Visit note: basin-cleaning contractor

They clean settling basins for waterworks and mills, and today must drain a basin or send divers. They want a tracked underwater dredging robot, driven from the bank, with a shore unit that travels by lorry with it. They will take 40 sets a year for their crews. It is a middle-priced machine: cost counts, but a stopped job costs more. Their own fitters change worn parts on the bank.

**Work**
- 200 m³/h at 14 m head, 2.5 bar with the outlet shut, solids to 20 mm.
- Water to 10 m deep, up to 40 m out. Banks stand up to 4 m above the water.
- At least 500 mm cleaned per pass, with no more than 10 mm left on a flat slab. The front must rise 300 mm over debris.
- 15 m/min between passes, floors sloping 12°, mean ground pressure under 25 kPa.
- The driver needs a picture of what lies ahead. In basins up to 3.5 m deep the crew must also see position and heading from the bank, though the water is opaque.
- If power or control is lost, everything stops and nothing raised drops. A stuck robot is pulled out backwards with 5 kN.

**Limits**
- Robot: 600 kg, 1,650 mm long, and through a 900 mm gate with its lines to shore taken off.
- Shore unit: 2.0 x 1.7 m on the ground, 1.8 m high, 1,250 kg ready to run. It is craned, and pushed by hand on hard ground.
- Fresh water, pH 6 to 9, low chloride; air 0 to 35 °C.

**Connections**
- Supply: 400 V three-phase, 63 A, IEC 60309 five-pin; about 31.5 kW of rated load.
- Discharge: their 50 m floating line has a 6 inch bore and ends in a 4 inch cam-and-groove coupler, A-A-59326.

**Design reasoning**

## What the basin asks of the machine

200 m³/h at 14 m is 0.0556 m³/s × 9,810 × 14 = 7.6 kW in the water. At 53 % efficiency the pump shaft needs 14.3 kW, so pumping dominates the power budget.

On a 12° slope, with a drag of 0.3 of the weight, a 500 kg robot needs 4,905 × (0.21 + 0.29) = 2.5 kN. The lines to shore can add about 1 kN. At 10 m the water presses with 1 bar.

## Where the pump sits and what drives it

| Choice | Taken | Rejected | Why it loses |
|---|---|---|---|
| Pump | on the robot | on the bank | of 10 m of suction, 4 go to the bank and 3 to friction in a 6 inch line; 3 m are left, and a leak loses the prime |
| Pump mount | on the lifted head | on the chassis | a flexible suction hose would bend ahead of the impeller, where it can clog and collapse |
| Power | oil from shore | electric motors under water | a 15 kW submersible motor weighs over 100 kg on the head; the oil motor weighs 7.8 kg |
| Belts | 150 mm wide | 100 mm wide | at the 600 kg limit: 24 kPa against 36 |
| Umbilical | powered reel, turns laid with a guide worked by hand | reel with level wind | one more drive; a straight lead over a full-width chute does at this speed |

Oil costs about 15 kW of heat, which a cooler on shore removes. It also runs tracks, auger and lift from one source.

## Tracks that grip and stop

Belts of 32 links at 72 mm pitch run on nine-tooth sprockets, which gives a wheelbase of 828 mm. Each travel drive is rated at 350 N m. The slope with the lines in tow needs 3.5 kN × 0.103 m / 2 = 180 N m a track. At 23.2 rpm and 648 mm a turn the speed is 15 m/min. The spring-applied brakes close when pressure falls.

The 12.7 mm side plates carry the axles, which also space them. Jack screws tension the idler; it slides back 35 mm to free the belt.

## A head that reaches the slab

A 200 mm auger, 564 mm long, has opposite flights that feed a central grate with 20 mm slots. At floor level the arms' lower edges touch first and hold the flights about 6 mm off the slab.

The auger motor gives 250 N m through a 1:1 chain: 250 / 0.053 m = 4.7 kN, a thirteenth of the chain's breaking load. With the slurry pump at full flow the auger turns at 40 rpm and the robot creeps at 3 m/min.

The lift swings from 18° down to 22° up. Two 40 mm cylinders at 3 MPa push 7.5 kN on a lever of at least 200 mm, about 1,440 N m after friction. Head, pump and slurry weigh about 135 kg (estimate): 135 × 9.81 × 0.7 m = 930 N m at most. Check valves hold the load.

The hood is an open section and twists easily when one end lands on a stone. A 50.8 x 6.35 mm tube behind it ties the arms. Its torsion constant is 447,000 mm⁴ against about 17,000 for the hood, 26 times as much.

## Passing stones through the pump

The 190 mm open impeller has five vanes with at least 23 mm between them, so the grate decides what enters. It runs 0.8 mm above a replaceable wear plate, and a shim sets that gap. The outlet hose bends at the lift axis; the deck pipe points at that axis, so the hose keeps its length.

## Keeping valves and electronics dry

Valves and driver board share a welded box on the deck. Its 9.5 mm lid spans 250 x 470 mm and sees about 40 MPa at 1 bar, against a yield of 215. The 4.8 mm walls, 175 mm high, see at most about 95. It closes metal to metal and squeezes a 5 mm O-ring by 24 %.

## Fifty metres of lines

Pressure and return hoses, 30 and 37 mm outside, lie side by side in a sleeve of 72 mm. Drain, two cables and a strain rope fill the gaps. On a 324 mm drum, three layers of ten turns hold 2π × 10 × (0.198 + 0.270 + 0.342) = 50.9 m.

The reel gives 450 N m, and a limiter slips at 540. Hands that lay the turns can be drawn in under the umbilical, and nothing keeps them out yet: this need is missed. A guard must close off the reel, with a sliding guide worked from outside it; the guide's rail, its travel along the wider drum and the force on its handle have to be worked out. A bend restrictor guards the robot's end, and the rope takes the pull to the tow plate. On the robot the short pressure, return and drain runs are bent steel pipes. Hoses serve the track motors and cylinders, and cross the lift's joint.

## Lifting the shore unit

I estimate 800 kg dry and about 950 kg filled, and size the lifting gear for 1,060 kg. With two legs bearing at 45°, each eye takes 1,060 / 2 / cos 45° = 750 kg. The swivel eyes are rated at 1,500; plain eye bolts must not replace them.

## Materials and processes at 40 sets a year

Moulds and stamping dies would not pay, so most shapes come from plate, tube and bar. Only the pump's curved passages justify casting patterns.

| Pieces | Material | Process | What it asks of the shape |
|---|---|---|---|
| Deck, side plates, hood, arms | stainless 304 | laser, fold, weld | flat blanks; seats machined after welding |
| Rollers, axles, bearing housings | stainless 304 | turn | housings: bearing seat and spigot in one chucking |
| Pump shaft, auger drive stub | stainless 420 | turn, mill | quenched and tempered bar |
| Volute; impeller | cast iron; ductile iron | sand-cast, machine | draft and stock on machined faces |
| Auger flights | stainless 304 | laser, press to the helix | flat sectors, half a turn each |
| Wear plate | 450 HB steel | laser, tap | flat |
| Valve manifold | C45, nickel-plated | mill, drill | straight drillings, plugged |
| Chain case; chain shoe | aluminium 6061; acetal | mill | open pockets |
| Depth staffs; collars | aluminium 6063; PA12 | saw; nylon printing | standard tube |
| Shore frame, reel, tank | S235 | saw, laser, roll, weld | painted |
| Panels | DC01 | laser, powder coat | flat |

Bought: belts, travel drives, motors, cylinders, valves, bearings, seals, lamps, camera, umbilical, 30 kW power unit, cooler, reel gearmotor, rotary unions, casters and electrical box.

## Building and reaching it again

1. Weld the chassis, then face the manifold's seat and the box's rim.
2. Fit manifold, pipes under the deck and travel drives, then valves and lid.
3. Fit axles, rollers and belts from outside; the outer plates go on last.
4. Weld the head and bore both bearing seats in line. Add auger, chain and pump, then pin the head on.
5. On shore: frame with its tank, power unit, cooler, reel, umbilical, panels.

Wear plate, shim, belts and chain shoe come out with hand tools.

## Check against the visit note

| Target | Verdict |
|---|---|
| 200 m³/h at 14 m; 2.5 bar shut | to be tested |
| Solids 20 mm | met by geometry: slots 20, vane passages 23, vane tips to casing about 22, outlet guard 26 |
| 10 m deep | valve box's lid and walls met by calculation; seals to be tested |
| 40 m out | missed at full depth: down a wall and along the floor takes 14 + 40 = 54 m, of 50 less about 3 at the reel. 33 m out is reached there. The umbilical must be at least 54 + 3 = 57 m long; the reel has to grow for it, and the oil's pressure loss be reworked |
| 500 mm pass | met: about 560 over the flights |
| 10 mm left | about 6 by geometry; to be tested |
| Rise 300 mm | met: 370 under the arms, about 310 under the pump's gussets behind them |
| 15 m/min | 15.0 by calculation, without slip; to be tested |
| 12° slope | torque met; grip in sludge to be tested |
| 25 kPa mean | met: 20. The belts' front ends carry about 33 in air |
| Picture; position to 3.5 m | camera and two lamps, to be tested in muddy water; staffs met: about 4.1 m |
| Stop and hold | brakes and check valves fitted; to be tested |
| 5 kN pull | plate met: 5,000 / (2 × 36 × 12.7) = 5.5 MPa; welds and strain rope to be proof-pulled. The reel slips at 540 / 0.198 = 2.7 kN, so this pull needs a separate winch, whose own rope, rated for 5 kN, must be on the tow plate before launch. The plate has a second hole for it, with 36 mm behind and a free way aft: the first holds the strain rope, and a gusset stands behind it |
| 600 kg; 1,650 mm; 900 mm gate | met: 500 (estimate), about 1,470 at the lift's longest angle, 790 with the restrictor off |
| Shore unit's size | met: 1.65 x 1.50 m, 1.58 m high; a drum two turns wider, for the 57 m of umbilical, makes the length 1.65 + 2 × 0.072 = 1.79 m |
| 1,250 kg | met: 950 by estimate, and 1,060 with the allowance used for lifting |
| Craned; pushed by hand | eyes met: 750 of 1,500 kg; the posts and welds under them are to be proof-lifted; push about 950 × 9.81 × 0.03 = 280 N, to be tested |
| Water | met for 304; iron and steel where slurry strips the paint: to be tested |
| 0 to 35 °C air | at 35: oil at about 35 + 15/20 × 40 = 65 °C, trip at 70; to be tested. At 0: not shown. The drain hose takes 1.7 bar with oil at 15 °C; its back pressure with colder oil, over 57 m, has to be worked out against the 10 bar of the travel drives' seals |
| Supply | met: 56 + 1.4 + 2 A and about 1 A for the 24 V supply make 60 of 63 A, through a five-pin IEC 60309 inlet |
| Discharge coupling | met: the robot's pipe ends in a 4 inch A-A-59326 adapter, 119.6 mm in diameter, the mate of their coupler |
| Repair on the bank | hand tools suffice; times to be tested |
| Cost | not costed; parts and hours have to be priced before release |

Trade-offs I accept, and one point still open:
- The staffs have no pull-out stops and are set by hand before launch.
- There are no track encoders and no lift angle sensor; the driver steers by picture and staffs.
- Turning on the spot on a hard floor may need the drives' peak torque. This one stays open: I have to work out the turning drag against the rated 350 N m a track, and try it on the first machine.
One weak spot sets the cylinders' relief: if one end of the head is caught while lifting at 5 MPa, I expect slight local yielding at the gussets' weld toes, and a crack there could drop the head. The relief valves therefore open at 3 MPa; 1,440 N m still lifts the 930, with less to spare in sludge than the 2,400 at 5 MPa. That needs a load test before the robot is released.

The model below has neither the reel's guard and guide nor the longer umbilical and its wider reel, and the shore unit isn't released without them.

design.py (build123d, millimetres) builds the pieces and their assembly, and ends with product, the parts list, where each made piece names the folder of its shop programs. Its other words: bodies: what moves as one, the first standing still; joins: how the copies of a body hold; joints: a tree, each at 0 in the pose drawn; loops: pins that close a linkage; couples: gears, screws, belts and cables; rolls: how it runs on the floor; cables: drawn only; order: each copy with the way it comes from, and how far; show: about six seconds of the product at work; along: threaded on before the wire is fixed; digs: goes into the ground; yearly: how many are made in a year; spec: the ratings, loads, sizes and flows of such a product; drives: what moves each axis; tools: tool points with their payload. Part 1 of 6:

FILE: design.py
"""Tracked underwater dredging robot, with its shore cabinet: hose reel and oil power unit.

x is to the right, y forward along the crawler, z up; the origin is on the floor under the sprocket axis.
The cabinet has axes of its own: u along it, v across it, z up.
"""
import math
from functools import cache

from build123d import *


# ---------------------------------------------------------------- stock and threads
T2, T3, T5, T6, T10, T13, T19 = 1.52, 3.04, 4.76, 6.35, 9.53, 12.7, 19.05  # sheet and plate
EDGE_BREAK = 0.3  # on cut edges that a hand meets
INCH = 25.4
COARSE = {3: 0.5, 5: 0.8, 6: 1, 8: 1.25, 10: 1.5, 12: 1.75, 16: 2}
FINE = 1.5  # pitch of the smaller ports, the glands and the axles' studs
CLEAR = {3: 3.4, 5: 5.5, 6: 6.6, 8: 9, 10: 11, 12: 13.5, 16: 17.5}
RUNOUT = 2  # pitches drilled beyond a blind thread
GASKET, GASKET_SET = 2, 1.6  # as cut, and as squeezed
THIN_GASKET, THIN_SET = 1, 0.8
SIDES = (-1, 1)

# ---------------------------------------------------------------- tracks: 150 x 72 x 32 rubber belts
TRACK_X, TRACK_W, LINK, LINKS, TEETH = 225, 150, 72, 32, 9
PITCH_R = LINK * TEETH / math.tau
WHEELBASE = (LINKS - TEETH) * LINK / 2
AXLE_Z, BELT_IN, BELT_OUT = 130, 94, 112
INNER_X, OUTER_X = 146, 304  # the faces of the side plates that look at the belt
SPAN = OUTER_X - INNER_X
SIDE_T = T13  # heavy plates give it grip under water
BAY_X = INNER_X - SIDE_T  # half the room between the inner plates
PIN_D, PIN_PLAY = 20, 0.1  # pivot pins; pressing a bush in takes half the play
SEAT_D, BUSH_L, BUSH_RIM, END_PLAY = 25, 24, 4, 0.5
ROLLER_D, ROLLER_L, HUB_D = 88, 117, 60
AXLE_D, AXLE_HEAD, AXLE_HEAD_L, AXLE_STUD, AXLE_STUD_L, AXLE_HEX, AXLE_HEX_L, AXLE_TAP = 25, 30, 32, 16, 12, 12, 8, 25
WHEEL_BORE, WHEEL_RACE, WHEEL_SEAL, WHEEL_WAIST = 47, 12, 10, 41  # bearing 6005 and its mud seal
WHEEL_SEAT = SPAN / 2 - AXLE_HEAD_L - WHEEL_RACE
ROLLER_DROP = BELT_IN - ROLLER_D / 2
ROLLERS = [(165 + 155 * k, AXLE_Z - ROLLER_DROP) for k in range(4)] + [(400, AXLE_Z + ROLLER_DROP)]
IDLER = (WHEELBASE, AXLE_Z)
BLOCK_T, SLIDE_W, SLIDE_L, SLIDE_FLANGE = T19, 22, SIDE_T + 0.3, 6
BAR_Y, BAR_BOLTS = 686, (-20, 20)  # tension bar
IDLER_BACK, IDLER_ON = 35, 11  # the idler slides back to free the belt, and on to tighten it
JACK_L, JACK_X, PLUG_HOLE = 150, 68, 50
DRIVE_PILOT, DRIVE_HUB, DRIVE_FLANGE = 118, 110, 12
SPROCKET_SEAT = TRACK_X - INNER_X - T19 / 2

# ---------------------------------------------------------------- chassis
DECK_X, DECK_Z, WALL_Z, DECK_T, DECK_BEND = 300, 320, 440, T10, 15
DECK_UNDER = DECK_Z - DECK_T
DECK_REAR, DECK_FRONT, WALL_REAR, WALL_FRONT = -60, 570, 10, 730
LEDGE_X = 232  # the ledges beside the head are wide enough to lie on the brake's die
SLING_HOLES, SLING_D = [(200, 408), (696, 474)], 24  # four shackles round the centre of mass
SLING_X, SLING_R = 256, 32  # the front pair hang in lugs, inboard of the lift arms' sweep
DECK_DRAINS = [(s * 200, y) for s in SIDES for y in (120, 290)]
TIE, TIE_WALL = 2 * INCH, 4.8
TIES = [(280, 140), (540, DECK_UNDER - TIE / 2)]  # cross tubes
REAR_Y, REAR_Z, REAR_H = -90, 134, 76
REAR_BOLTS = [(100, REAR_Z - 18), (100, REAR_Z + 18)]
BOX_X, BOX_Y, BOX_L, BOX_Z, RIM_W = 130, 300, 480, 495, 22
RIM_T, LID_T, LAND_W, LAND_DEPTH = 11.2, T10, 9.525, 0.3  # the rim as faced; a land for the O-ring is skimmed in the lid
LID_CORD, GROOVE_W, GROOVE_DEPTH, GROOVE_OUT, GROOVE_R = 5, 6.6, 3.5, 1.7, 15  # the lid's O-ring is squeezed by 24 %
LID_Z, CORD_OUT = BOX_Z + RIM_T, (LID_CORD - GROOVE_W) / 2
GLANDS, GLAND_Z, PLUG_OUT = (-105, -78, -51), 410, 52
GUIDE_Y, GUIDE_LEFT, GUIDE_RIGHT = -100, -360, -22
UMBILICAL_D, UMBILICAL_Y, UMBILICAL_Z = 72, -46, 394  # over its woven sleeve, which is 1.5 thick
PRESSURE_HOSE, RETURN_HOSE, DRAIN_HOSE = 30, 37, 19  # in the umbilical, outside: DN19 SAE 100R17, DN25 SAE 100R16 and a textile DN12
TIE_D, TIE_W = UMBILICAL_D + 2, 9
GUIDE_END_X, GUIDE_END_Z, GUIDE_HOLE = GUIDE_LEFT + T13, 343, UMBILICAL_D + 8
BOOT_FLANGE, BOOT_ROOT, BOOT_D, BOOT_TAIL, BOOT_BEND, BOOT_DROOP, BAND_W = 14, 96, 82, 150, 185, 44, 24  # bend restrictor, as it hangs
BOOT_BOLTS = [(a * 38, b * 43) for a in SIDES for b in SIDES]
TAG_EYE, SHACKLE, TOW_HOLE = (-50, -62), (40, -88), (-88, -101)
TAG, TAG_SCREWS = (-270, 420), (-48, 48)
PIPE_D, PIPE_X, PIPE_Z, PIPE_REAR, PIPE_L, TAIL_L = 4 * INCH, 196, 464, 20, 210, 60
PIPE_SLOPE = 10  # it aims at the lift's axis, so the slurry hose bends there and keeps its length within 1 %
PIPE_WALL, COUPLING_L, COUPLING_LAP = 2.1, 66, 12
CAMLOCK_D, CAM_ROOT, CAM_R, CAM_AT, COUPLER_D = 119.6, 109.1, 11, 27, 136  # 4 inch cam-and-groove adapter and coupler, A-A-59326
SADDLES = (66, 190)  # along the pipe
HOSE_D, CUFF_L, CLAMP_W, BEAD = 112, 42, 20, 2  # slurry hose
OIL_D, OIL_BEND, OIL_FOOT = 19.05, 40, DECK_Z + 24  # steel oil pipes
BULKHEAD_D, BULKHEAD_HOLE, BULKHEAD_PITCH = 27, 27.5, INCH / 12  # 1-1/16-12 flareless, SAE J514
FITTING_LEG, PIPE_SEAT, NUT_THREAD = 40, 9, 14  # an elbow's leg, and how far the pipe goes in and the nut goes on
BULKHEAD_TOP, PIPE_START = OIL_FOOT + PIPE_SEAT, FITTING_LEG - PIPE_SEAT
STAY_W, STAY_L, CLAMP_RISE, STERN_STAY_X, CLAMP_ZS = 38.1, 100, 20, 88, (415, 415, 490)
SIDE_STAY_X = DECK_X - DECK_T - T13 / 2
BULKHEADS = [(STERN_STAY_X + T13 / 2 + CLAMP_RISE, 15), (STERN_STAY_X - T13 / 2 - CLAMP_RISE, -16)]  # pressure and return
FEED_ELBOW = (SIDE_STAY_X - T13 / 2 - CLAMP_RISE, 236, DECK_Z + 20)  # under the pipe that feeds the pump's motor
PIPE_TURNS, QUICK_L = (4, 5), 90
LINK_SLOPE, PRESSURE_KNEE, FEED_SLOPE, FEED_KNEE = 35, 95, 55, 103  # the pipes under the deck
FEED_SLOT, NOTCH_Y, NOTCH_W, NOTCH_H = (113, 215), 223, 26, 64  # where the feed passes deck and inner plate
DRAIN_THREAD, DRAIN_STUD, DRAIN_RISE, DRAIN_L = 22, 40, 46, 135  # the travel motors' case drain, over their axis
DRAIN_D, DRAIN_BEND, DRAIN_X, DRAIN_FACE, DRAIN_FOOT, DRAIN_TEE_Z, DRAIN_TEE_X, DRAIN_SEAT = 9.525, 20, 76, 52, 14, 236, 18, 12
AUGER_BULKHEADS, AUGER_WAY, AUGER_STUD, AUGER_NIPPLE = [(-108, 22), (-108, -16)], 150, 30, (28, 0, -14)
PRESSURE_RISE, PRESSURE_TURN, RETURN_RISE, RETURN_TURN, PIPE_TAIL = 201, 120, 112, 110, 40
BRIDGE_RISE, BRIDGE_RUN, BRIDGE_TURN = 184, 100, 25

# ---------------------------------------------------------------- depth staffs
STAFFS = [(31.75, 50.8, 342, 1372), (25.4, 44.45, 480, 1516), (19.05, 38.1, 530, 1570), (12.7, 31.75, 590, 1626)]  # across, along, foot, top
STAFF_WALL, SOCKET_WALL, COLLAR_WALL, COLLAR_H = 1.6, 3, 3, 12
HEAT_SET_D, HEAT_SET_L = 6, 5.8  # brass insert M5
SOCKET_W, SOCKET_L, SOCKET_FOOT, SOCKET_TOP, SOCKET_BOLT = 38.1, 57.15, 338, 470, 455
STAFF_X = DECK_X - DECK_T - SOCKET_W / 2
STAFF_SPOTS = [(s * STAFF_X, y) for y in (95, 630) for s in SIDES]
SCALE_FOOT, SCALE_L, SCALE_W, SCALE_T, TICK_PITCH = 476, 830, 46, 1.5, 10

# ---------------------------------------------------------------- valve manifold and driver board
SKIM, SKIM_ROOM = 0.8, 6  # the deck is faced under the manifold, after welding
MANIFOLD = (0, 346, DECK_Z - SKIM + GASKET_SET)
MANIFOLD_W, MANIFOLD_L, MANIFOLD_H = 112, 336, 74
GALLERY_D, GALLERY_X, GALLERY_Z, GALLERY_PLUG = 18, 25, 40, 20  # pressure on the right, tank on the left
STATIONS = [2 + 48 * k for k in range(-1, 3)]  # auger, right track, left track, lift
PORT_P, PORT_T, PORT_A, PORT_B = (0, -10.4), (0, 10.4), (-8.8, 0), (8.7, 0)  # NG6 mounting face, ISO 4401-03: clockwise P, A, T, B, with A at the closer pair of bolts
VALVE_HOLES, VALVE_GRIP = [(-21.5, -15.5), (19, -16.25), (19, 16.25), (-21.5, 15.5)], 82
VALVE_SCREWS = [(x, station + y) for station in STATIONS for x, y in VALVE_HOLES]
CROSS_BORE, CROSS_PLUG, WORK_BORE, WORK_X, PORT_DEPTH = 7, 12, 6.5, 13, 12
OVERRUN, LIFT_WAY_Z = 2, 24  # a drilling runs on past the axis of the one that it meets; the lift's A way passes under P and T
LIFT_STAGGER = 24  # the lift's two ports stand one behind the other, so that their tees pass
WORK_PORTS = [*((s * WORK_X, y) for y in STATIONS[:3] for s in SIDES), (0, STATIONS[3] - LIFT_STAGGER), (WORK_X, STATIONS[3])]
MAIN_THREAD, MAIN_PITCH, MAIN_DEPTH, MAIN_BORE = 27, 2, 14, 17
MAIN_PORTS = [(GALLERY_X, -136), (-GALLERY_X, -136), (GALLERY_X, -90), (-GALLERY_X, 136)]  # to the pump motor, to shore, from shore, from the pump motor
AUGER_TURNS = (200, 230)
POPPET_SEAL, POPPET_TAP, POPPET_STEP, POPPET_D, POPPET_DEPTH, POPPET_SIDE, POPPET_BORE = 29.4, 17, 37, 23, 50, 27, 15  # two-port cavity M27x2, ISO 7789
MANIFOLD_SCREWS = [(s * 46, y) for s in SIDES for y in (-156, -70, 0, 70, 156)]
BOARD_W, BOARD_L, BOARD_T, BOARD_R, SPACER_H, BOARD_Y = 110, 140, 1.6, 3, 10, -127
BOARD_HOLES = [(a * 35, b * 48) for a in SIDES for b in SIDES]
BOARD_SCREWS = [(-y, BOARD_Y + x) for x, y in BOARD_HOLES]  # the board lies across the manifold
SUPPLY_PLUG, DATA_PLUG, CAMERA_PLUG, LAMP_PLUGS = (-12, 62), (-49, 30), (-49, -30), [(-24, -64), (-8, -64)]
COIL_PLUGS = [(49, 26 * k) for k in range(-2, 3)]
LEAK_PLUG, LEAK_SENSOR = (14, 64), (-110, 30)
ELBOW_Z, MAIN_Z, LOW_ELBOW_Z, NIPPLE_Z, TEE_DROP, TEE_LEG = 287, 274, 234, 292, 20, 22
RISER_WAY, RISER_REACH, RISER_LEAN = 85, 125, 30  # the pump motor's return turns up before the deck, leaning to the left

# ---------------------------------------------------------------- head
PIVOT, LIFT_RANGE = (500, 395), (-18, 22)
BOSS_D, BOSS_SPIGOT, BOSS_L, PIN_FLANGE = 50, 36, 36, 6
ARM_X = DECK_X + BUSH_RIM + END_PLAY
ARM_OUT = ARM_X + T13
AUGER, AUGER_D, AUGER_PITCH, AUGER_HALF = (1180, 240), 200, 135, 282
CORE_D, CORE_WALL, FLIGHT_T, FLIGHT_START, FLIGHT_PHASE, FLIGHT_ARC = 60.325, 3.9, T10, 6, -40, 179
PLUG_L, SHEAR_X, BEARING_X = 56, 254, 300
STUB_D, STUB_COLLAR, STUB_FILLET, RACE_D, RACE_W, BALL_CIRCLE, BALL_D, MUD_SEAL = 35, 45, 2, 72, 17, 53.5, 11.1, 12  # bearing 6207
HOUSING_D, HOUSING_RIM, HOUSING_IN, HOUSING_FLANGE, FLOAT = 86, 113, 285, 6, 2
SPOT_D, SPOT_DEPTH = 116, 2  # the housings' seats are bored and faced in line after welding
JIG_HOLES = [(900, 402), (AUGER[0] + 104, AUGER[1] + 104)]  # an arm is screwed down by these for welding and boring
HOOD_R = 117
HOOD_BACK = AUGER[0] - HOOD_R - T5 / 2
TORQUE_TUBE, TORQUE_D, TORQUE_WALL = (AUGER[0] - 130, AUGER[1] + 100), 2 * INCH, INCH / 4  # behind the hood, under volute and auger motor
CHAIN_10B, CHAIN_16B = (15.875, 10.3, 9, 17, 4, 10.5), (INCH, 16.1, 16.2, 36, 5, 16)  # ISO 606: pitch, roller, tooth, width, plates over and under the teeth's tips
CHAIN_SPAN, CHAIN_ANGLE = 7.5 * CHAIN_16B[0], 115
AUGER_MOTOR = (AUGER[0] + CHAIN_SPAN * math.cos(math.radians(CHAIN_ANGLE)), AUGER[1] + CHAIN_SPAN * math.sin(math.radians(CHAIN_ANGLE)))
PINION_X, PINION_L, PINION_R, PINION_BORE, PINION_SCREW, SHAFT_PAST = 319.5, 45, 58.5, 32, 16, 3.5
PINION_MID = PINION_L - CHAIN_16B[2] / 2
CASE_R, CASE_POCKET, CASE_H, CASE_DEPTH = 85, 72, 68, 63
SHOE_L, SHOE_H, SHOE_T, SHOE_FOOT, SHOE_SCREWS, SHOE_TRAVEL = 62, 58, 8, 60, (-18, 18), 22
SHOE_GUIDES, SHOULDER_D, SHOULDER_L = [(s * 14, -46) for s in SIDES], 10, 12  # shoulder screws, ISO 7379
SAE_A_PILOT, SAE_A_BOLTS, SAE_A_DEPTH = 82.55, 106.4, 6.35  # SAE A two-bolt flange, SAE J744
POST_Y, POST_FOOT, POST_TOP, CLEAT_Z, CLEAT_W, CLEAT_T = 850, 375, 700, 620, INCH / 2, 3 * INCH / 8
RAM_X, RAM_BASE, RAM_END, RAM_PIN, FORK_W = 88, (385, 130), (820, 200), 16, 36
RAM_PLAY = 0.2  # on the pins, for lugs that are reamed first and welded on a bar
RAM_PORT, AUGER_PORTS = (9, -39, 228), [(60, 44, 42), (60, 44, 68)]  # hose nipples

# ---------------------------------------------------------------- pump: heights from the volute's middle plane
PUMP_Y, PUMP_Z, PUMP_TURN = 900, 424, 22
VOLUTE_R, VOLUTE_H, VOLUTE_WALL, VOLUTE_OFFSET, VOLUTE_FLATS = 138, 56, 10, 14, 222
VOLUTE_TOP, VOLUTE_FOOT, MOUTH_D, EYE_D, COVER_D = 70, -72, 196, 120, 236
SUCTION_D = 5 * INCH
OUTLET_X, OUTLET_L, OUTLET_BORE = 82, 190, 86
IMPELLER_D, VANES, IMPELLER_BORE = 190, 5, 24
NOSE_Z, VANE_Z, SHROUD_Z, SHROUD_T, BACK_Z = -9, -27, 23, 10, 37
WEAR_D, WEAR_Z, SHIM_T, VENT, VENT_D = 184, -42, T2, (0, 75), 5
COVER_Z = VOLUTE_TOP + THIN_SET
BARREL_Z, BARREL_D, SPIGOT_D = COVER_Z + T13, 124, 80
SEAL_Z, FILL_Z, LIP_Z, LOWER_Z, UPPER_Z, CHAMBER_D, LIP_D = 65, 92, 98, 107, 147, 58, 62
SHAFT_TOP = UPPER_Z + RACE_W
BARREL_TOP = SHAFT_TOP + 0.3 + SAE_A_DEPTH
SOCKET_D, SOCKET_DEPTH = 22, 36
RING_BORE, RING_CORD, RING_ROOM = 82, 2, 1.5  # O-ring under the motor
KEYWAY_W, KEYWAY_TO, KEYWAY_L = 6.06, 13.8, 32  # 6 D10, DIN 6885
IMPELLER_KEY_Z, IMPELLER_KEY_L = 15, 32
SEAT_Z = PUMP_Z + VOLUTE_FOOT - THIN_SET - T13
SEAT_BOLTS = [(a * 72, b * 24) for a in SIDES for b in SIDES]
PUMP_PORT, FEED_TURN, FEED_DROP, FEED_L = (64, 76), 225, 45, 35  # the motor's hose fittings: from its axis, and above its flange
SWEEP_D, SWEEP_WAY, SWEEP_RISE, SWEEP_TURN, SWEEP_TAIL = 27, 40, 25, 90, 10
LAMP_Y, LAMP_XS, CAMERA_X, LAMP_RISE, CAMERA_RISE = -100, (-180, 180), 100, 46, 36
BRIDGE_Z = PUMP_Z + BARREL_Z

# ---------------------------------------------------------------- cabinet
CABINET = Location((-2855, 285, 0), (0, 0, -1))
CAB_L, CAB_D, CAB_FOOT, CAB_TOP = 1600, 1200, 100, 1440
TUBE, TUBE_WALL = 38.1, 3
HALF = TUBE / 2
US, VS = (HALF, CAB_L - HALF), (HALF, CAB_D - HALF)
MID_U, STUB_U = 924, 795
LOW_Z, FLOOR_Z, SILL_Z, SIDE_Z, BRACE_Z, TOP_Z = CAB_FOOT + HALF, 207, 417, 690, 1004, CAB_TOP - HALF
FLOOR_TOP = FLOOR_Z + HALF
POST_SCREWS = [305 + 260 * k for k in range(5)]
MID_SCREWS = [515 + 280 * k for k in range(4)]
SILL_SCREWS = [72 + 383 * k for k in range(3)]
TOP_SCREWS = [980 + 282 * k for k in range(3)]
ROOF_SCREWS = [300 + 500 * k for k in range(3)]
VENT_L, VENT_W, VENT_STEP, VENT_ROW, VENT_ROWS, VENT_U, VENT_Z = 92, 18, 131, 50, 12, 1256, 1045
GRILLE_RINGS = [*range(24, 61, 6), *range(78, 151, 18)]
INLET, INLET_D, INLET_L, INLET_FLANGE, EARTH_Z, EARTH_V = (110, 360), 84, 112, 4, 640, 110
INLET_SCREWS = [(a * 42.5, b * 42.5) for a in SIDES for b in SIDES]
RIVNUT_D, RIVNUT_L, STUD_FOOT = 7, 12, 2
LIFT_THREAD, LIFT_SHANK, LIFT_BASE, LIFT_RING, LIFT_STOCK = 16, 24, 35, 35, 14  # swivel eye bolts; the ring's size is its inside
POST_PLUG_W, POST_PLUG_L, POST_PLUG_R = 1.25 * INCH, 32, 2  # square bar
CASTER_U, CASTER_V, CASTER_TRAIL, CASTER_D = 110, 95, 24, 100
CASTER_Z = LOW_Z + HALF
CASTER_BOLTS = [(a * 38, b * 28) for a in SIDES for b in SIDES]
REEL_V, REEL_Z, RING_US, RING_R, DRUM_D, DRUM_WALL = CAB_D / 2, 855, (155, 883), 388, 323.85, 4.8  # room for three layers of ten turns
RING_INSET = 8  # the rings stand inboard of their spokes, to pass down between the bearing bars
REEL_SHAFT, REEL_COLLAR = 50, 62
STAND_US, STAND_LEGS = (114, MID_U), (-130, 130)
STRUT_Z = 730  # behind the right stand
CHUTE_R, CHUTE_LIP, CHUTE_Z = 145, 15, 236  # under the drum
PILLOW_H, PILLOW_BOLTS, PILLOW_FOOT = 57.2, 159, 21  # UCP210
INSERT_IN, INSERT_OUT, INSERT_SCREW = 19, 32.6, 25
BEARING_BAR_W = 2.5 * INCH
STAND_Z = REEL_Z - PILLOW_H - INCH
UNION_U, REEL_CHAIN_U, WHEEL_HUB = STAND_US[0] - 34, 984, (-26, 14)
STUB_END, STUB_BORE, STUB_THREAD, STUB_TAP = 1014, 30, 36, 14
MAIN_UNION_PORTS, MAIN_STAY_U, OUTLET_HEAD = (1060, 1115), 1136, (23, 72)  # pressure and return
LIMITER_L, LIMITER_MID, LIMITER_R, LIMITER_SCREW, LIMITER_KEY, WHEEL_R = 46, 25.5, 44, 7, 32, 125.5
GEAR_V, GEAR_H, GEAR_U, GEAR_SET = 1025, 72, 1064, 4  # for 120 links; slots set the slack
STAY_U, STAY_Z = UNION_U - 26, 786  # the union's torque pin
GEAR_BOLTS = [(a * 36, b * 86) for a in SIDES for b in SIDES]
GEAR_Z = FLOOR_TOP + T10 + GEAR_H
MOTOR_U, MOTOR_V, MOTOR_H, MOTOR_FOOT = 1305, 475, 200, 25
BEARER_H, BEARER_W, BEARER_BOLT = 5 * INCH, 2 * INCH, 28
MOTOR_A, MOTOR_B = 318, 305  # feet of IEC frame 200L
MOTOR_Z = FLOOR_TOP + BEARER_H + MOTOR_H
BED_US = (MOTOR_U - MOTOR_A / 2, MOTOR_U + MOTOR_A / 2)
TANK_U, TANK_V, TANK_W, TANK_L, TANK_H, TANK_PORT, TANK_DRAIN_X = 1285, 710, 520, 740, 320, 60, -80  # 118 litres to the brim, 100 in use
SUCTION_Y, PRESSURE_Y, RELIEF_PORT, CASE_PORT = 520, 490, (-20, 612), (50, 612)  # the oil pump's ports
SUCTION = (MOTOR_U - TANK_U, MOTOR_V + SUCTION_Y - TANK_V)
G2, G2_PITCH, G2_SOCKET, G2_ENDS, G2_STUD, VALVE_L = 59.6, INCH / 11, 68, (-26, 30), 20, 150  # G 2, ISO 228
HATCH, HATCH_W, HATCH_L, HATCH_RIM, BAFFLE_H = (20, 130), 240, 420, 25, 180
FILLER, NECK_D, NECK_L, LEVEL_SWITCH, SUMP = (-160, 190), 44.45, 94, (-160, SUCTION[1]), (190, 300)
TRIP_Z, SIGHTS = 230, [(210, 245), (270, 275)]  # the float stops the pump 15 litres down, with 50 of oil over strainer and baffle
STOP_VS, STOP_Z = (100, CAB_D - 100), 1330  # beside both openings
HANDSET = (850, 500)  # where it lies on the roof
STUB_L = FLOOR_Z - LOW_Z - TUBE
TANK_Z = CAB_TOP - TUBE - STUB_L - T6 - TANK_H
TANK_RAIL_US, TANK_HANGERS = (TANK_U - 215, TANK_U + 215), (TANK_V - 320, TANK_V + 320)
STRAP_V, STRAP_ZS, COOLER_BOLTS, COOLER_T = 25, (790, 1340), (-200, 200), 110
STARTER_W, STARTER_H, STARTER_D, STARTER_GAP, STARTER_Z = 600, 500, 250, 10, sum(STRAP_ZS) / 2  # on the back, in the open air
STARTER_BOLTS = [(x, z - STARTER_Z) for z in STRAP_ZS for x in (-250, 250)]
STARTER_FACE = STARTER_GAP + STARTER_D
STOP_FACE, CABLE_WINDOW, RAIL_NUT_D, RAIL_NUT_L = STARTER_FACE + 3, (-215, -160), 11, 17

# ---------------------------------------------------------------- sketches and features that many pieces use
CUT = Mode.SUBTRACT
X, Y, Z = Vector(1, 0, 0), Vector(0, 1, 0), Vector(0, 0, 1)


def polar(r, angle, about=(0, 0)):
    return (about[0] + r * math.cos(math.radians(angle)), about[1] + r * math.sin(math.radians(angle)))


def circle_of(d, count, start=0, about=(0, 0)):
    """Points on a pitch circle."""
    return [polar(d / 2, start + 360 * k / count, about) for k in range(count)]


def facing(origin, z_dir, x_dir=None):
    return Plane(origin, x_dir, z_dir).location


def across(s, x, y, z):
    """On side s of the crawler, x from its middle, with the piece's z pointing outward."""
    return facing((s * x, y, z), X * s, Y)


def inward(s, x, y, z):
    return facing((s * x, y, z), X * -s, Y)


def upright(x, thickness):
    """A plate drawn in y and z, with its middle plane at x."""
    return facing((x - thickness / 2, 0, 0), X, Y)


def at(points, z=0):
    return [Pos(x, y, z) for x, y in points]


def under(points, z=0):
    return [facing((x, y, z), -Z, X) for x, y in points]


def aimed(start, end):
    """On the floor under start, with x pointing at end."""
    return facing((*start[:2], 0), Z, (end[0] - start[0], end[1] - start[1], 0))


def outline(*corners):
    """A polygon; a corner (x, y, r) is rounded."""
    with BuildSketch() as sketch:
        Polygon(*[c[:2] for c in corners], align=None)
        for c in corners:
            if len(c) > 2:
                fillet(sketch.vertices().sort_by_distance((*c[:2], 0))[0], c[2])
    return sketch.sketch


def discs(d, points=((0, 0),)):
    with BuildSketch() as sketch, Locations(*points):
        Circle(d / 2)
    return sketch.sketch


def oblong(w, h, r=0, centre=(0, 0)):
    with BuildSketch() as sketch, Locations(centre):
        RectangleRounded(w, h, r) if r else Rectangle(w, h)
    return sketch.sketch


def stadium(span, r, start=(0, 0)):
    """Two half circles, the second span further along x."""
    with BuildSketch() as sketch, Locations((start[0] + span / 2, start[1])):
        SlotCenterToCenter(span, 2 * r)
    return sketch.sketch


def hexagon(flats):
    with BuildSketch() as sketch:
        RegularPolygon(flats / 2, 6, major_radius=False)
    return sketch.sketch


def box_section(w, h, wall, r):
    return oblong(w, h, r) - oblong(w - 2 * wall, h - 2 * wall, max(r - wall, 0))


def folded(line, t, r):
    """The section of sheet t thick whose middle runs along line, with inside radius r at each bend."""
    points = [Vector(*p) for p in line]
    ways = [(b - a).normalized() for a, b in zip(points, points[1:])]
    flanks = []
    for side in SIDES:
        flank = []
        for k, p in enumerate(points):
            a, b = ways[max(k - 1, 0)], ways[min(k, len(ways) - 1)]
            corner = p + Z.cross(a + b) * (side * t / 2 / (1 + a.dot(b)))
            turn = a.cross(b).Z * side
            flank.append((corner.X, corner.Y, r if turn > 0 else r + t) if 0 < k < len(ways) else (corner.X, corner.Y))
        flanks.append(flank)
    return outline(*flanks[0], *flanks[1][::-1])


def boss(sketch, z0, z1, plane=Plane.XY, mode=Mode.ADD):
    """Extrudes a sketch from z0 to z1 above a plane."""
    extrude(plane.offset(z0) * sketch, z1 - z0, dir=plane.z_dir, mode=mode)


def pocket(sketch, z0, z1, plane=Plane.XY):
    boss(sketch, z0, z1, plane, CUT)


def break_edges(part, t, outside=None):
    """Brushing breaks the cut edges of sheet t thick, round holes aside; where a hand meets one face only, that lies at z = outside."""
    crosses = lambda edge: abs(edge.length - t) < 0.001
    edges = [edge for face in part.faces() if sum(map(crosses, face.edges())) == 2 for edge in face.edges() if not crosses(edge)]
    chamfer([edge for edge in edges if outside is None or abs((edge @ 0).Z - outside) < t / 2], EDGE_BREAK)


def break_holes(part, d):
    """The brushed rims of round holes that stay open to a finger."""
    chamfer([edge for edge in part.edges().filter_by(GeomType.CIRCLE) if edge.is_closed and abs(edge.radius - d / 2) < 0.001], EDGE_BREAK)


def break_ends(part):
    """The brushed ends of a sawn tube along z."""
    levels = part.edges().group_by(Axis.Z)
    chamfer(levels[0] + levels[-1], EDGE_BREAK)


def turn(*profile, place=Location(), mode=Mode.ADD):
    """Revolves a profile of (radius, height) about z."""
    revolve(place * (Plane.XZ * outline(*profile)), Axis(place.position, Plane(place).z_dir), mode=mode)


def point_of(d):
    """The length of a twist drill's point."""
    return d / 2 / math.tan(math.radians(59))


def drill(d, depth, places):
    """Blind holes, down the -z of each place."""
    for place in places:
        turn((0, 0), (d / 2, 0), (d / 2, -depth), (0, -depth - point_of(d)), place=place, mode=CUT)


def ream(d, depth, places):
    """Blind reamed holes; the drill goes 1 deeper."""
    core = d - 0.5
    for place in places:
        turn((0, 0), (d / 2, 0), (d / 2, -depth), (core / 2, -depth), (core / 2, -depth - 1), (0, -depth - 1 - point_of(core)), place=place, mode=CUT)


def tap(d, depth, places, pitch=None):
    """Blind tapped holes, down the -z of each place."""
    pitch = pitch or COARSE[d]
    core, floor = d - pitch, depth + RUNOUT * pitch
    for place in places:
        turn((0, 0), (d / 2, 0), (d / 2, -depth), (core / 2, -depth), (core / 2, -floor), (0, -floor - point_of(core)), place=place, mode=CUT)


def keyseat(width, length, depth, r, z):
    """A round-ended seat for a DIN 6885 key, on the +x side of a shaft of radius r."""
    pocket(stadium(length - width, width / 2, (z - (length - width) / 2, 0)), r - depth, r + 1, Plane((0, 0, 0), Z, X))


def key_place(depth, r, z):
    return facing((r - depth, 0, z), X, Z)


def set_screw_place(shaft, length, z):
    """Opposite the key, with its tip on the shaft."""
    return facing((0.01 - shaft / 2 - length, 0, z), -X, Z)


DRIVE_BOLTS = circle_of(140, 6, 30)
SPROCKET_BOLTS = circle_of(129, 6)
FRAME_BOLTS = [*ROLLERS, *((BAR_Y, AXLE_Z + dz) for dz in BAR_BOLTS)]
LID_SCREWS = [(s * (BOX_X + RIM_W / 2), (BOX_L + RIM_W) * (k / 5 - 0.5)) for s in SIDES for k in range(6)] + [(a * 47, b * (BOX_L + RIM_W) / 2) for a in SIDES for b in SIDES]
PIN_SCREWS = circle_of(40, 3)
HOUSING_SCREWS = circle_of(102, 4, 45)
SAE_A_HOLES = circle_of(SAE_A_BOLTS, 2, 90)
CASE_LAND = (CASE_R + CASE_POCKET) / 2
CASE_SCREWS = [p for s in SIDES for p in (polar(CASE_LAND, 180 + s * 40), (CHAIN_SPAN / 2, s * CASE_LAND), polar(CASE_LAND, s * 40, (CHAIN_SPAN, 0)))]
COVER_BOLTS = circle_of(216, 6, 240 - PUMP_TURN)  # the first two also hold the lamp bridge
BARREL_BOLTS = circle_of(104, 4, 45)
MAIN_SPOTS = [(MANIFOLD[0] + x, MANIFOLD[1] + y) for x, y in MAIN_PORTS]
RETURN_KNEE = (BULKHEADS[1][0], MAIN_SPOTS[1][1] - (BULKHEADS[1][0] - MAIN_SPOTS[1][0]) / math.tan(math.radians(LINK_SLOPE)))
FEED_RUN, PRESSURE_RUN = aimed(MAIN_SPOTS[0], FEED_ELBOW), aimed(BULKHEADS[0], MAIN_SPOTS[2])
RETURN_RUNS = [aimed(spot, RETURN_KNEE) for spot in (BULKHEADS[1], MAIN_SPOTS[1])]


# ================================================================ tracks
def on_belt(s):
    """The wheel centre behind the belt at s along its pitch line, with x pointing outward."""
    quarter = math.pi / 2 * PITCH_R
    top, front, bottom = quarter + WHEELBASE, 3 * quarter + WHEELBASE, 3 * quarter + 2 * WHEELBASE
    clamp = lambda low, high: min(max(s, low), high) - low
    wrapped = clamp(0, quarter) + clamp(top, front) + clamp(bottom, bottom + quarter)
    return Location((clamp(quarter, top) - clamp(front, bottom), 0, 0), (0, 0, 180 - math.degrees(wrapped / PITCH_R)))


@cache
def make_track():
    """Rubber belt: a drive window in each link, and between them two lugs outside and two guide horns inside."""
    with BuildPart() as link:
        for s in SIDES:
            extrude(Plane.YZ.offset(BELT_OUT - 3) * outline((-12, s * 13), (22, s * 13), (12, s * 74), (-22, s * 74)), AXLE_Z - BELT_OUT + 3, dir=X, taper=8)
            boss(outline((BELT_IN + 3, -14), (BELT_IN + 3, 14), (BELT_IN - 17, 6), (BELT_IN - 17, -6)), s * 20 - 7, s * 20 + 7)
    with BuildPart() as part:
        boss(stadium(WHEELBASE, BELT_OUT) - stadium(WHEELBASE, BELT_IN), -TRACK_W / 2, TRACK_W / 2)
        with Locations(*[on_belt(LINK * k) * Pos(PITCH_R, 0) for k in range(LINKS)]):
            Box(36, 36, 24, mode=CUT)
        with Locations(*[on_belt(LINK * (k + 0.5)) for k in range(LINKS)]):
            add(link.part)
    return part.part


@cache
def make_drive_case():
    """Fixed part of the travel drive: flange, spindle, piston motor and brake valve."""
    with BuildPart() as part:
        turn((0, -85), (52, -85), (56, -81), (56, -10), (DRIVE_PILOT / 2, -10), (DRIVE_PILOT / 2, 0), (80, 0), (80, DRIVE_FLANGE), (35, DRIVE_FLANGE), (35, 110), (0, 110))
        boss(oblong(76, 70, 8), -120, -85)
        boss(discs(16, [(-16, -102), (16, -102)]), 38, 50, Plane.YZ)
        for s in SIDES:  # two case drains: the upper one is used, the lower one is plugged
            port = Plane((0, s * DRAIN_FACE, DRAIN_X - INNER_X), z_dir=Y * s)
            pocket(discs(24), 0, 5, port)
            pocket(discs(14), -12, 0, port)
        pocket(discs(CLEAR[10], DRIVE_BOLTS), 0, DRIVE_FLANGE)
    return part.part


@cache
def make_drive_hub():
    """Turning part of the travel drive: the planetary gear's ring, with the sprocket flange and oil plugs."""
    r, back = DRIVE_HUB / 2, SPROCKET_SEAT - DRIVE_FLANGE
    with BuildPart() as part:
        turn((35.05, 12.2), (r, 12.2), (r, back), (73, back), (73, SPROCKET_SEAT), (r, SPROCKET_SEAT), (r, 138), (r - 4, 142), (0, 142), (0, 110.2), (35.05, 110.2))
        boss(discs(14, circle_of(56, 2)), 142, 146)
        pocket(discs(8, SPROCKET_BOLTS) + discs(20, DRIVE_BOLTS), back, SPROCKET_SEAT)  # the scallops pass the fixed flange's bolts
    return part.part


@cache
def make_sprocket():
    with BuildPart() as part:
        with BuildSketch():
            Circle(BELT_IN)
            with PolarLocations(0, TEETH, 180):
                add(outline((BELT_IN - 4, -15), (BELT_OUT - 3, -7, 5), (BELT_OUT - 3, 7, 5), (BELT_IN - 4, 15)))
            Circle(DRIVE_HUB / 2 + 0.2, mode=CUT)
            add(discs(CLEAR[8], SPROCKET_BOLTS), mode=CUT)
        extrude(amount=T19)
    return part.part


def wheel(*outside):
    """A roller or idler hub from half its outside; each end takes a ball bearing (N7) and, before it, a mud seal."""
    end, bore = ROLLER_L / 2, WHEEL_BORE / 2 - 0.01
    flank = [*outside, (bore + 0.5, end), (bore, end - 0.5), (bore, WHEEL_SEAT), (WHEEL_WAIST / 2, WHEEL_SEAT)]
    with BuildPart() as part:
        turn(*flank, *[(x, -z) for x, z in flank[::-1]])
    return part.part


ROLLER_WAIST, ROLLER_GAP = 50, 58


@cache
def make_roller():
    """Two treads either side of the guide horns."""
    r, end = ROLLER_D / 2, ROLLER_L / 2
    return wheel((ROLLER_WAIST / 2, ROLLER_GAP / 2), (r, ROLLER_GAP / 2), (r, end - 1), (r - 1, end))


@cache
def make_bush():
    """Flanged plain bearing of the lift pivots; a press fit in its seat."""
    r, bore = (SEAT_D + 0.05) / 2, PIN_D / 2
    with BuildPart() as part:
        turn((bore, 0.5 - BUSH_L), (bore + 0.5, -BUSH_L), (r - 0.5, -BUSH_L), (r, 0.5 - BUSH_L), (r, 0), (18, 0), (18, BUSH_RIM), (bore + 0.5, BUSH_RIM), (bore, BUSH_RIM - 0.5))
    return part.part


AXLE_RELIEF = (13.6, 2.5)  # behind the stud's thread


@cache
def make_axle():
    """Screws into the inner plate, by a key in its outer end; z = 0 is the plate's face."""
    r, head, stud, neck, relief = AXLE_D / 2 - 0.01, AXLE_HEAD / 2, AXLE_STUD / 2, AXLE_RELIEF[0] / 2, AXLE_RELIEF[1]
    with BuildPart() as part:
        turn((0, -AXLE_STUD_L), (stud - 1, -AXLE_STUD_L), (stud, 1 - AXLE_STUD_L), (stud, -relief), (neck, -relief), (neck, 0), (head - 0.5, 0), (head, 0.5),
             (head, AXLE_HEAD_L - 1), (head - 0.5, AXLE_HEAD_L), (r, AXLE_HEAD_L), (r, SPAN - 0.8), (r - 0.8, SPAN), (0, SPAN))
        tap(10, AXLE_TAP, [Pos(0, 0, SPAN)])
        drill(AXLE_HEX, AXLE_HEX_L, [Pos(0, 0, SPAN)])
        pocket(hexagon(AXLE_HEX + 0.1), SPAN - AXLE_HEX_L, SPAN)
    return part.part


@cache
def make_axle_collar():
    """Bonded on the axle's outer end: it stops the bearing, with 0.2 of play, and carries the seal's sleeve."""
    with BuildPart() as part:
        turn(*sleeve(AXLE_HEAD, AXLE_D, SPAN - AXLE_HEAD_L + 0.2, SPAN))
    return part.part


@cache
def make_slide_nut():
    """Takes the idler's axle, and runs on its two flats in the inner plate's slot."""
    with BuildPart() as part:
        turn((AXLE_STUD / 2, 0), (AXLE_HEAD / 2, 0), (AXLE_HEAD / 2, -SLIDE_L), (22, -SLIDE_L), (22, -SLIDE_L - SLIDE_FLANGE), (AXLE_STUD / 2, -SLIDE_L - SLIDE_FLANGE))
        for s in SIDES:
            pocket(oblong(AXLE_HEAD, 10, 0, (0, s * (SLIDE_W / 2 + 5))), -SLIDE_L, 0)
    return part.part


@cache
def make_idler_disc():
    with BuildPart() as part:
        with BuildSketch():
            Circle(BELT_IN)
            Circle(HUB_D / 2 + 0.1, mode=CUT)
            add(discs(34, circle_of(124, 6)), mode=CUT)
        extrude(amount=T19)
    return part.part


def sleeve(d, bore, z0, z1, edge=0.5):
    """The profile of a plain sleeve with broken edges."""
    r, b = d / 2, bore / 2
    return [(b, z0 + edge), (b + edge, z0), (r - edge, z0), (r, z0 + edge), (r, z1 - edge), (r - edge, z1), (b + edge, z1), (b, z1 - edge)]


@cache
def make_idler_hub():
    r, end = HUB_D / 2, ROLLER_L / 2
    return wheel((r, end - 0.5), (r - 0.5, end))


@cache
def make_tension_block():
    """Sits on the idler's axle and takes the jack screw's push."""
    with BuildPart() as part:
        boss(oblong(2 * INCH, 2 * INCH, 4) - discs(AXLE_HEAD + 0.4), 0, BLOCK_T)
    return part.part


@cache
def make_tension_bar():
    """Welded to the inner plate; the outer plate bolts to its other end."""
    ends = [(0, dz) for dz in BAR_BOLTS]
    with BuildPart() as part:
        boss(oblong(INCH, 63.5), -SPAN / 2, SPAN / 2)
        tap(10, AXLE_TAP, at(ends, SPAN / 2))
        pocket(discs(12, [(0, s * JACK_X) for s in SIDES]), -INCH / 2, INCH / 2, Plane.YZ)
    return part.part


def jack_window():
    """A spanner reaches jack screw and lock nut here."""
    return oblong(66, 64, 6, (BAR_Y - INCH / 2 - 33, AXLE_Z + 4))


def idler_slot(width, beyond=0):
    return stadium(IDLER_BACK + IDLER_ON + 2 * beyond, width / 2, (WHEELBASE - IDLER_BACK - beyond, AXLE_Z))

@cache
def make_inner_plate(brushed=True):
    with BuildPart() as part:
        with BuildSketch():
            add(stadium(WHEELBASE, 100, (0, AXLE_Z)))
            add(outline((DECK_REAR, 190), (720, 190), (DECK_FRONT, DECK_UNDER), (DECK_REAR, DECK_UNDER)))
            add([discs(AXLE_STUD, ROLLERS), idler_slot(SLIDE_W + 0.4, 10), jack_window()], mode=CUT)
            with Locations((0, AXLE_Z)):
                Circle(DRIVE_PILOT / 2 + 0.2, mode=CUT)
                add(discs(10, DRIVE_BOLTS), mode=CUT)
            add(oblong(NOTCH_W, 2 * NOTCH_H, 8, (NOTCH_Y, DECK_UNDER)), mode=CUT)  # the pump motor's feed passes here
        extrude(amount=SIDE_T)
        if brushed:
            break_edges(part, SIDE_T)
    return part.part


@cache
def make_outer_plate(brushed=True):
    with BuildPart() as part:
        with BuildSketch():
            add(stadium(WHEELBASE, BELT_IN - 2, (0, AXLE_Z)))
            add([discs(CLEAR[10], FRAME_BOLTS), idler_slot(CLEAR[10]), jack_window()], mode=CUT)
            add(discs(PLUG_HOLE, [(0, AXLE_Z - 28)]), mode=CUT)  # reaches the drive's oil plugs
            add(stadium(40, 9).rotate(Axis.Z, 90).moved(Pos(110, AXLE_Z - 55)), mode=CUT)  # lets mud out
        extrude(amount=SIDE_T)
        if brushed:
            break_edges(part, SIDE_T)
            break_holes(part, PLUG_HOLE)
    return part.part


# ================================================================ chassis
@cache
def make_cross_tube():
    with BuildPart() as part:
        boss(box_section(TIE, TIE, TIE_WALL, 7), -BAY_X, BAY_X)
        pocket(discs(6), TIE / 2 - TIE_WALL - 1, TIE / 2, Plane.XZ)  # drain
    return part.part


@cache
def make_rear_lug():
    with BuildPart() as part:
        boss(outline((80, REAR_Z - REAR_H / 2, 6), (BAY_X, REAR_Z - REAR_H / 2), (BAY_X, REAR_Z + REAR_H / 2), (80, REAR_Z + REAR_H / 2, 6)), -T13 / 2, T13 / 2)
        pocket(discs(10, REAR_BOLTS), -T13 / 2, T13 / 2)
    return part.part


@cache
def make_rear_plate():
    with BuildPart() as part:
        boss(oblong(262, REAR_H, 5, (0, REAR_Z)), 0, T6)
        pocket(discs(CLEAR[10], [(s * x, z) for s in SIDES for x, z in REAR_BOLTS]), 0, T6)
    return part.part


def port_holes():
    """Holes for the manifold's fittings and screws, in its gasket and in the deck."""
    return discs(22, WORK_PORTS) + discs(36, MAIN_PORTS) + discs(CLEAR[8], MANIFOLD_SCREWS)


@cache
def make_deck(brushed=True):
    """A tray over both tracks, whose walls carry the lift pivots and the staffs."""
    x, z = DECK_X - DECK_T / 2, DECK_Z - DECK_T / 2
    with BuildPart() as part:
        boss(folded([(-x, WALL_Z), (-x, z), (x, z), (x, WALL_Z)], DECK_T, DECK_BEND), -WALL_FRONT, -WALL_REAR, Plane.XZ)
        boss(outline((-250, WALL_REAR), (-170, DECK_REAR, 20), (170, DECK_REAR, 20), (250, WALL_REAR)), DECK_UNDER, DECK_Z)
        pocket(outline((-LEDGE_X, DECK_FRONT, 20), (INNER_X, DECK_FRONT), (INNER_X + 10, 460, 20), (LEDGE_X, 460, 20), (LEDGE_X, 800), (-LEDGE_X, 800)), DECK_UNDER, DECK_Z)  # the slurry hose dips into the notch
        pocket(oblong(MANIFOLD_W + 2 * SKIM_ROOM, MANIFOLD_L + 2 * SKIM_ROOM, 8, MANIFOLD[:2]), DECK_Z - SKIM, DECK_Z)
        pocket(port_holes().moved(Pos(*MANIFOLD[:2])), DECK_UNDER, DECK_Z)
        pocket(discs(BULKHEAD_HOLE, BULKHEADS) + discs(DRAIN_THREAD + 0.5) + discs(16.5, AUGER_BULKHEADS) + discs(CLEAR[8], DECK_DRAINS), DECK_UNDER, DECK_Z)
        pocket(FEED_RUN * oblong(FEED_SLOT[1] - FEED_SLOT[0], 24, 6, (sum(FEED_SLOT) / 2, 0)), DECK_UNDER, DECK_Z)
        pocket(discs(SLING_D, SLING_HOLES[:1]), -DECK_X, DECK_X, Plane.YZ)
        pocket(discs(BOSS_SPIGOT + 0.2, [PIVOT]), -DECK_X, DECK_X, Plane.YZ)
        if brushed:
            break_edges(part, DECK_T)
            break_holes(part, SLING_D)
    return part.part


@cache
def make_sling_lug():
    """Stands on the deck, against a front staff's socket.."""
    (y, z), back = SLING_HOLES[1], STAFF_SPOTS[-1][1] + SOCKET_L / 2
    with BuildPart() as part:
        boss(outline((back, DECK_Z), (y + SLING_R, DECK_Z), (y + SLING_R, z + SLING_R, SLING_R), (back, z + SLING_R, SLING_R)), 0, T13)
        pocket(discs(SLING_D, [(y, z)]), 0, T13)
    return part.part


@cache
def make_feed_guard():
    """One before and one behind the feed pipe, where it crosses the corner over the right belt.."""
    with BuildPart() as part:
        boss(outline((0, 0), (0, -32), (4, -32), (28, -4), (28, 0)), -T10 / 2, T10 / 2)
    return part.part


@cache
def make_pivot_boss():
    """Its shoulder lies against the inside of the deck's wall."""
    r, spigot, bore = BOSS_D / 2, BOSS_SPIGOT / 2, SEAT_D / 2
    with BuildPart() as part:
        turn((bore, 0.5 - BOSS_L), (bore + 0.5, -BOSS_L), (r - 0.5, -BOSS_L), (r, 0.5 - BOSS_L), (r, -DECK_T), (spigot, -DECK_T), (spigot, -0.5), (spigot - 0.5, 0), (bore + 0.5, 0), (bore, -0.5))
    return part.part


@cache
def make_ram_lug():
    y, z = TIES[0][0] + TIE / 2, TIES[0][1]
    with BuildPart() as part:
        boss(outline((y, z + 18), (y, z - 18), (RAM_BASE[0] - 20, RAM_BASE[1] - 24, 30), (RAM_BASE[0] + 24, RAM_BASE[1] - 24, 20), (RAM_BASE[0] + 24, RAM_BASE[1] + 24, 20)), 0, T13)
        pocket(discs(RAM_PIN, [RAM_BASE]), 0, T13)
    return part.part


@cache
def make_box_wall():
    """One end and one side of the valve box."""
    x, y = BOX_X - T5 / 2, BOX_L / 2 - T5 / 2
    with BuildPart() as part:
        boss(folded([(-BOX_X, -y), (x, -y), (x, BOX_L / 2 - T5)], T5, 6), DECK_Z, BOX_Z)
        pocket(discs(16, [(g, GLAND_Z) for g in GLANDS]), BOX_L / 2 - T5, BOX_L / 2, Plane.XZ)
    return part.part


def lid_outline():
    return oblong(2 * (BOX_X + RIM_W), BOX_L + 2 * RIM_W, 18)


def box_opening():
    return oblong(2 * (BOX_X - T5), BOX_L - 2 * T5, 6)


def groove_line(out=0):
    """What lies inside the middle of the O-ring's groove, grown by out."""
    return oblong(2 * (BOX_X + GROOVE_OUT + out), BOX_L + 2 * (GROOVE_OUT + out), GROOVE_R + out)


@cache
def make_box_rim():
    """Faced and grooved after welding; the lid closes on it metal to metal."""
    with BuildPart() as part:
        boss(lid_outline() - box_opening() - discs(6, LID_SCREWS), 0, RIM_T)
        pocket(groove_line(GROOVE_W / 2) - groove_line(-GROOVE_W / 2), RIM_T - GROOVE_DEPTH, RIM_T)
    return part.part


@cache
def make_lid_o_ring():
    """It hugs the groove's inner flank, against which the water presses it."""
    path = groove_line(CORD_OUT).wire()
    with BuildPart() as part:
        sweep(Plane(path @ 0, z_dir=path % 0) * discs(LID_CORD), path)
    return part.part


@cache
def make_lid(brushed=True):
    with BuildPart() as part:
        boss(lid_outline() - discs(CLEAR[6], LID_SCREWS), 0, LID_T)
        pocket(groove_line(CORD_OUT + LAND_W / 2) - groove_line(CORD_OUT - LAND_W / 2), 0, LAND_DEPTH)
        if brushed:
            break_edges(part, LID_T)
    return part.part


@cache
def make_umbilical_guide(brushed=True):
    """An angle across the stern, under which the umbilical's lines part; its leg stands on the tow plate."""
    y, z, rear = GUIDE_Y - T5 / 2, WALL_Z + T5 / 2, Plane.XZ.offset(-GUIDE_Y)
    with BuildPart() as part:
        boss(folded([(y, 368), (y, z), (4, z)], T5, 6), GUIDE_END_X, GUIDE_RIGHT, Plane.YZ)
        boss(outline((-90, 368), (-48, DECK_UNDER), (GUIDE_RIGHT, DECK_UNDER), (GUIDE_RIGHT, 368)), 0, T5, rear)
        boss(outline((-325, 4), (-268, 4), (-280, 45, 8), (-313, 45, 8)), WALL_Z, WALL_Z + T5)
        pocket(outline((-228, 4), (-204, -60, 12), (-92, -60, 12), (-76, -44, 12), (GUIDE_RIGHT, -44), (GUIDE_RIGHT, 4)), WALL_Z, WALL_Z + T5)
        pocket(discs(CLEAR[10], [TAG_EYE]), WALL_Z, WALL_Z + T5)
        pocket(discs(5, [(TAG[0] + x, TAG[1]) for x in TAG_SCREWS]), 0, T5, rear)
        if brushed:
            break_edges(part, T5)
    return part.part


@cache
def make_guide_end():
    """Closes the guide's left end and carries the bend restrictor; the lines pass its hole one coupling at a time."""
    rear, front, top = GUIDE_Y - T5, WALL_REAR + T10, WALL_Z + T5
    with BuildPart() as part:
        boss(outline((rear, GUIDE_END_Z, 8), (front, GUIDE_END_Z), (front, top), (rear, top, 8)), 0, T13)
        pocket(Pos(UMBILICAL_Y, UMBILICAL_Z) * (discs(GUIDE_HOLE) + discs(8, [(y, z) for z, y in BOOT_BOLTS])), 0, T13)
    return part.part


@cache
def make_guide_cheek():
    """Ties the front edge of the guide's end to the deck's wall.."""
    with BuildPart() as part:
        boss(outline((GUIDE_END_X, GUIDE_END_Z), (-DECK_X, GUIDE_END_Z), (-DECK_X, WALL_Z), (GUIDE_END_X, WALL_Z)), 0, T10)
    return part.part


def on_boot(angle):
    """Square to the bend restrictor's middle line, so far round its bend toward -x."""
    return Pos(-BOOT_BEND, 0, BOOT_FLANGE) * Rot(0, -angle, 0) * Pos(BOOT_BEND, 0, 0)


@cache
def make_bend_restrictor():
    """Its flange clamps the umbilical. The links inside its sleeve lock at a radius of 185, and it is long enough for a quarter turn."""
    r, bore = BOOT_D / 2, UMBILICAL_D / 2
    with BuildPart() as part:
        boss(oblong(100, 108, 10) - discs(UMBILICAL_D) - discs(CLEAR[8], BOOT_BOLTS), 0, BOOT_FLANGE)
        loft([on_boot(BOOT_DROOP * k / 4) * discs(BOOT_ROOT + (BOOT_D - BOOT_ROOT) * k / 4) for k in range(5)])
        revolve(on_boot(0) * discs(UMBILICAL_D), Axis((-BOOT_BEND, 0, BOOT_FLANGE), -Y), BOOT_DROOP, mode=CUT)
        turn((bore, 0), (r, 0), (r, BOOT_TAIL / 2), (bore + 2, BOOT_TAIL), (bore, BOOT_TAIL), place=on_boot(BOOT_DROOP))
    return part.part


@cache
def make_rating_plate():
    with BuildPart() as part:
        boss(oblong(114, 24, 3) - discs(CLEAR[5], [(x, 0) for x in TAG_SCREWS]), 0, T2)
    return part.part


@cache
def make_guide_gusset():
    with BuildPart() as part:
        boss(outline((0, 0), (142, 0), (142, 6), (8, 118), (0, 118)), 0, T5)
    return part.part


@cache
def make_tow_plate():
    with BuildPart() as part:
        boss(outline((-BAY_X, -36), (-BAY_X, DECK_REAR - 10), (8 - BAY_X, -150, 8), (BAY_X - 8, -150, 8), (BAY_X, DECK_REAR - 10), (BAY_X, -36)), 0, T13)
        pocket(discs(26, [SHACKLE, TOW_HOLE]), 0, T13)  # for the strain rope, and for the winch's rope
    return part.part


@cache
def make_outlet_guard():
    with BuildPart() as part:
        boss(outline((-20, 348, 12), (56, 348), (56, 450), (30, 518, 16), (-34, 518, 16)), 0, T6)
        pocket(discs(26, [(0, 488)]), 0, T6)
    return part.part


def saddle(along):
    """Stands square to the pipe, whose axis is at the origin."""
    slope = math.radians(PIPE_SLOPE)
    foot = (DECK_Z - PIPE_Z + along * math.sin(slope)) / math.cos(slope)
    with BuildPart() as part:
        boss(outline((-52, foot), (52, foot), (52, -28), (-52, -28)) - discs(PIPE_D), 0, T6)
    return part.part


@cache
def make_pipe_saddle():
    return saddle(SADDLES[0])


@cache
def make_front_saddle():
    return saddle(SADDLES[1])


def slurry_pipe(length, mitre=False, d=PIPE_D):
    """Tube along z from 0; a mitre passes through the axis at the far end, short on the +x side."""
    with BuildPart() as part:
        boss(discs(d) - discs(d - 2 * PIPE_WALL), 0, length + mitre * d)
        if mitre:
            split(bisect_by=Plane((0, 0, length), z_dir=(1, 0, 1)), keep=Keep.BOTTOM)
    return part.part


@cache
def make_discharge_pipe():
    return slurry_pipe(PIPE_L)


@cache
def make_hose_tail():
    """Butt welded to the pipe."""
    r, bore = PIPE_D / 2, PIPE_D / 2 - PIPE_WALL
    with BuildPart() as part:
        turn((bore, 0), (r, 0), (r, TAIL_L - 18), (r + BEAD, TAIL_L - 16), (r + BEAD, TAIL_L - 12), (r - 0.5, TAIL_L), (bore, TAIL_L))
    return part.part


CAM_Z = COUPLING_L - COUPLING_LAP - CAM_AT


def coupling_profile():
    r, mouth, socket = CAMLOCK_D / 2, COUPLING_L - COUPLING_LAP, PIPE_D / 2 + 0.1
    return [(socket, -COUPLING_LAP), (r - 4, -COUPLING_LAP), (r, 4 - COUPLING_LAP), (r, mouth - 2), (r - 2, mouth), (49, mouth), (49, mouth - 10), (45, mouth - 10), (45, 0), (socket, 0)]


@cache
def make_coupling():
    """4 inch cam-and-groove adapter with a weld socket; the pipe ends at z = 0."""
    with BuildPart() as part:
        turn(*coupling_profile())
        with Locations((0, 0, CAM_Z)):
            Torus(CAM_ROOT / 2 + CAM_R, CAM_R, mode=CUT)
    return part.part


@cache
def make_cam_coupler():
    """The adapter's mate, with its gasket seat and two cam arms; the pipe ends at z = 0."""
    r, socket, bore = COUPLER_D / 2, PIPE_D / 2 + 0.1, CAMLOCK_D / 2 + 0.4
    with BuildPart() as part:
        turn((socket, -COUPLING_LAP), (58, -COUPLING_LAP), (r, 4), (r, 62), (r - 2, 64), (bore, 64), (bore, 14), (47, 14), (47, 0), (socket, 0))
        for s in SIDES:
            boss(oblong(18, 30, 2, (s * (r + 5), 0)), 28, 54)
            boss(oblong(8, 14, 2, (s * (r + 8), 0)), -44, 28)
    return part.part


@cache
def make_outlet_spider():
    """Spoked guard in the outlet's mouth."""
    with BuildPart() as part:
        with BuildSketch():
            Circle(48.8)
            Circle(45, mode=CUT)
            Circle(9)
            with PolarLocations(26, 6, 20):
                Rectangle(40, 5)
        extrude(amount=T3)
    return part.part


@cache
def make_hose_clamp():
    """Its band is drawn into the hose's cuff."""
    with BuildPart() as part:
        boss(discs(HOSE_D + 1) + oblong(12, 44, 3, (HOSE_D / 2 + 4, 0)) - discs(HOSE_D - 1), 0, CLAMP_W)
    return part.part


def oil_pipe(path, d=OIL_D, wall=2):
    with BuildPart() as part:
        sweep(Plane(path @ 0, z_dir=path % 0) * (discs(d) - discs(d - 2 * wall)), path)
    return part.part


def pipe_run(*corners, radius=OIL_BEND):
    with BuildLine() as path:
        FilletPolyline(*corners, radius=radius)
    return path.wire()


def jog(run, end, knee, slope, z0, z1):
    """A pipe between two elbows at different heights: it leaves the first along run's x, and slopes from the knee on."""
    stops = [(PIPE_START, z0), (knee, z0), (knee + abs(z1 - z0) / math.tan(math.radians(slope)), z1), ((Vector(*end[:2]) - run.position).length - PIPE_START, z1)]
    return pipe_run(*((run * Pos(x, 0, z)).position for x, z in stops))
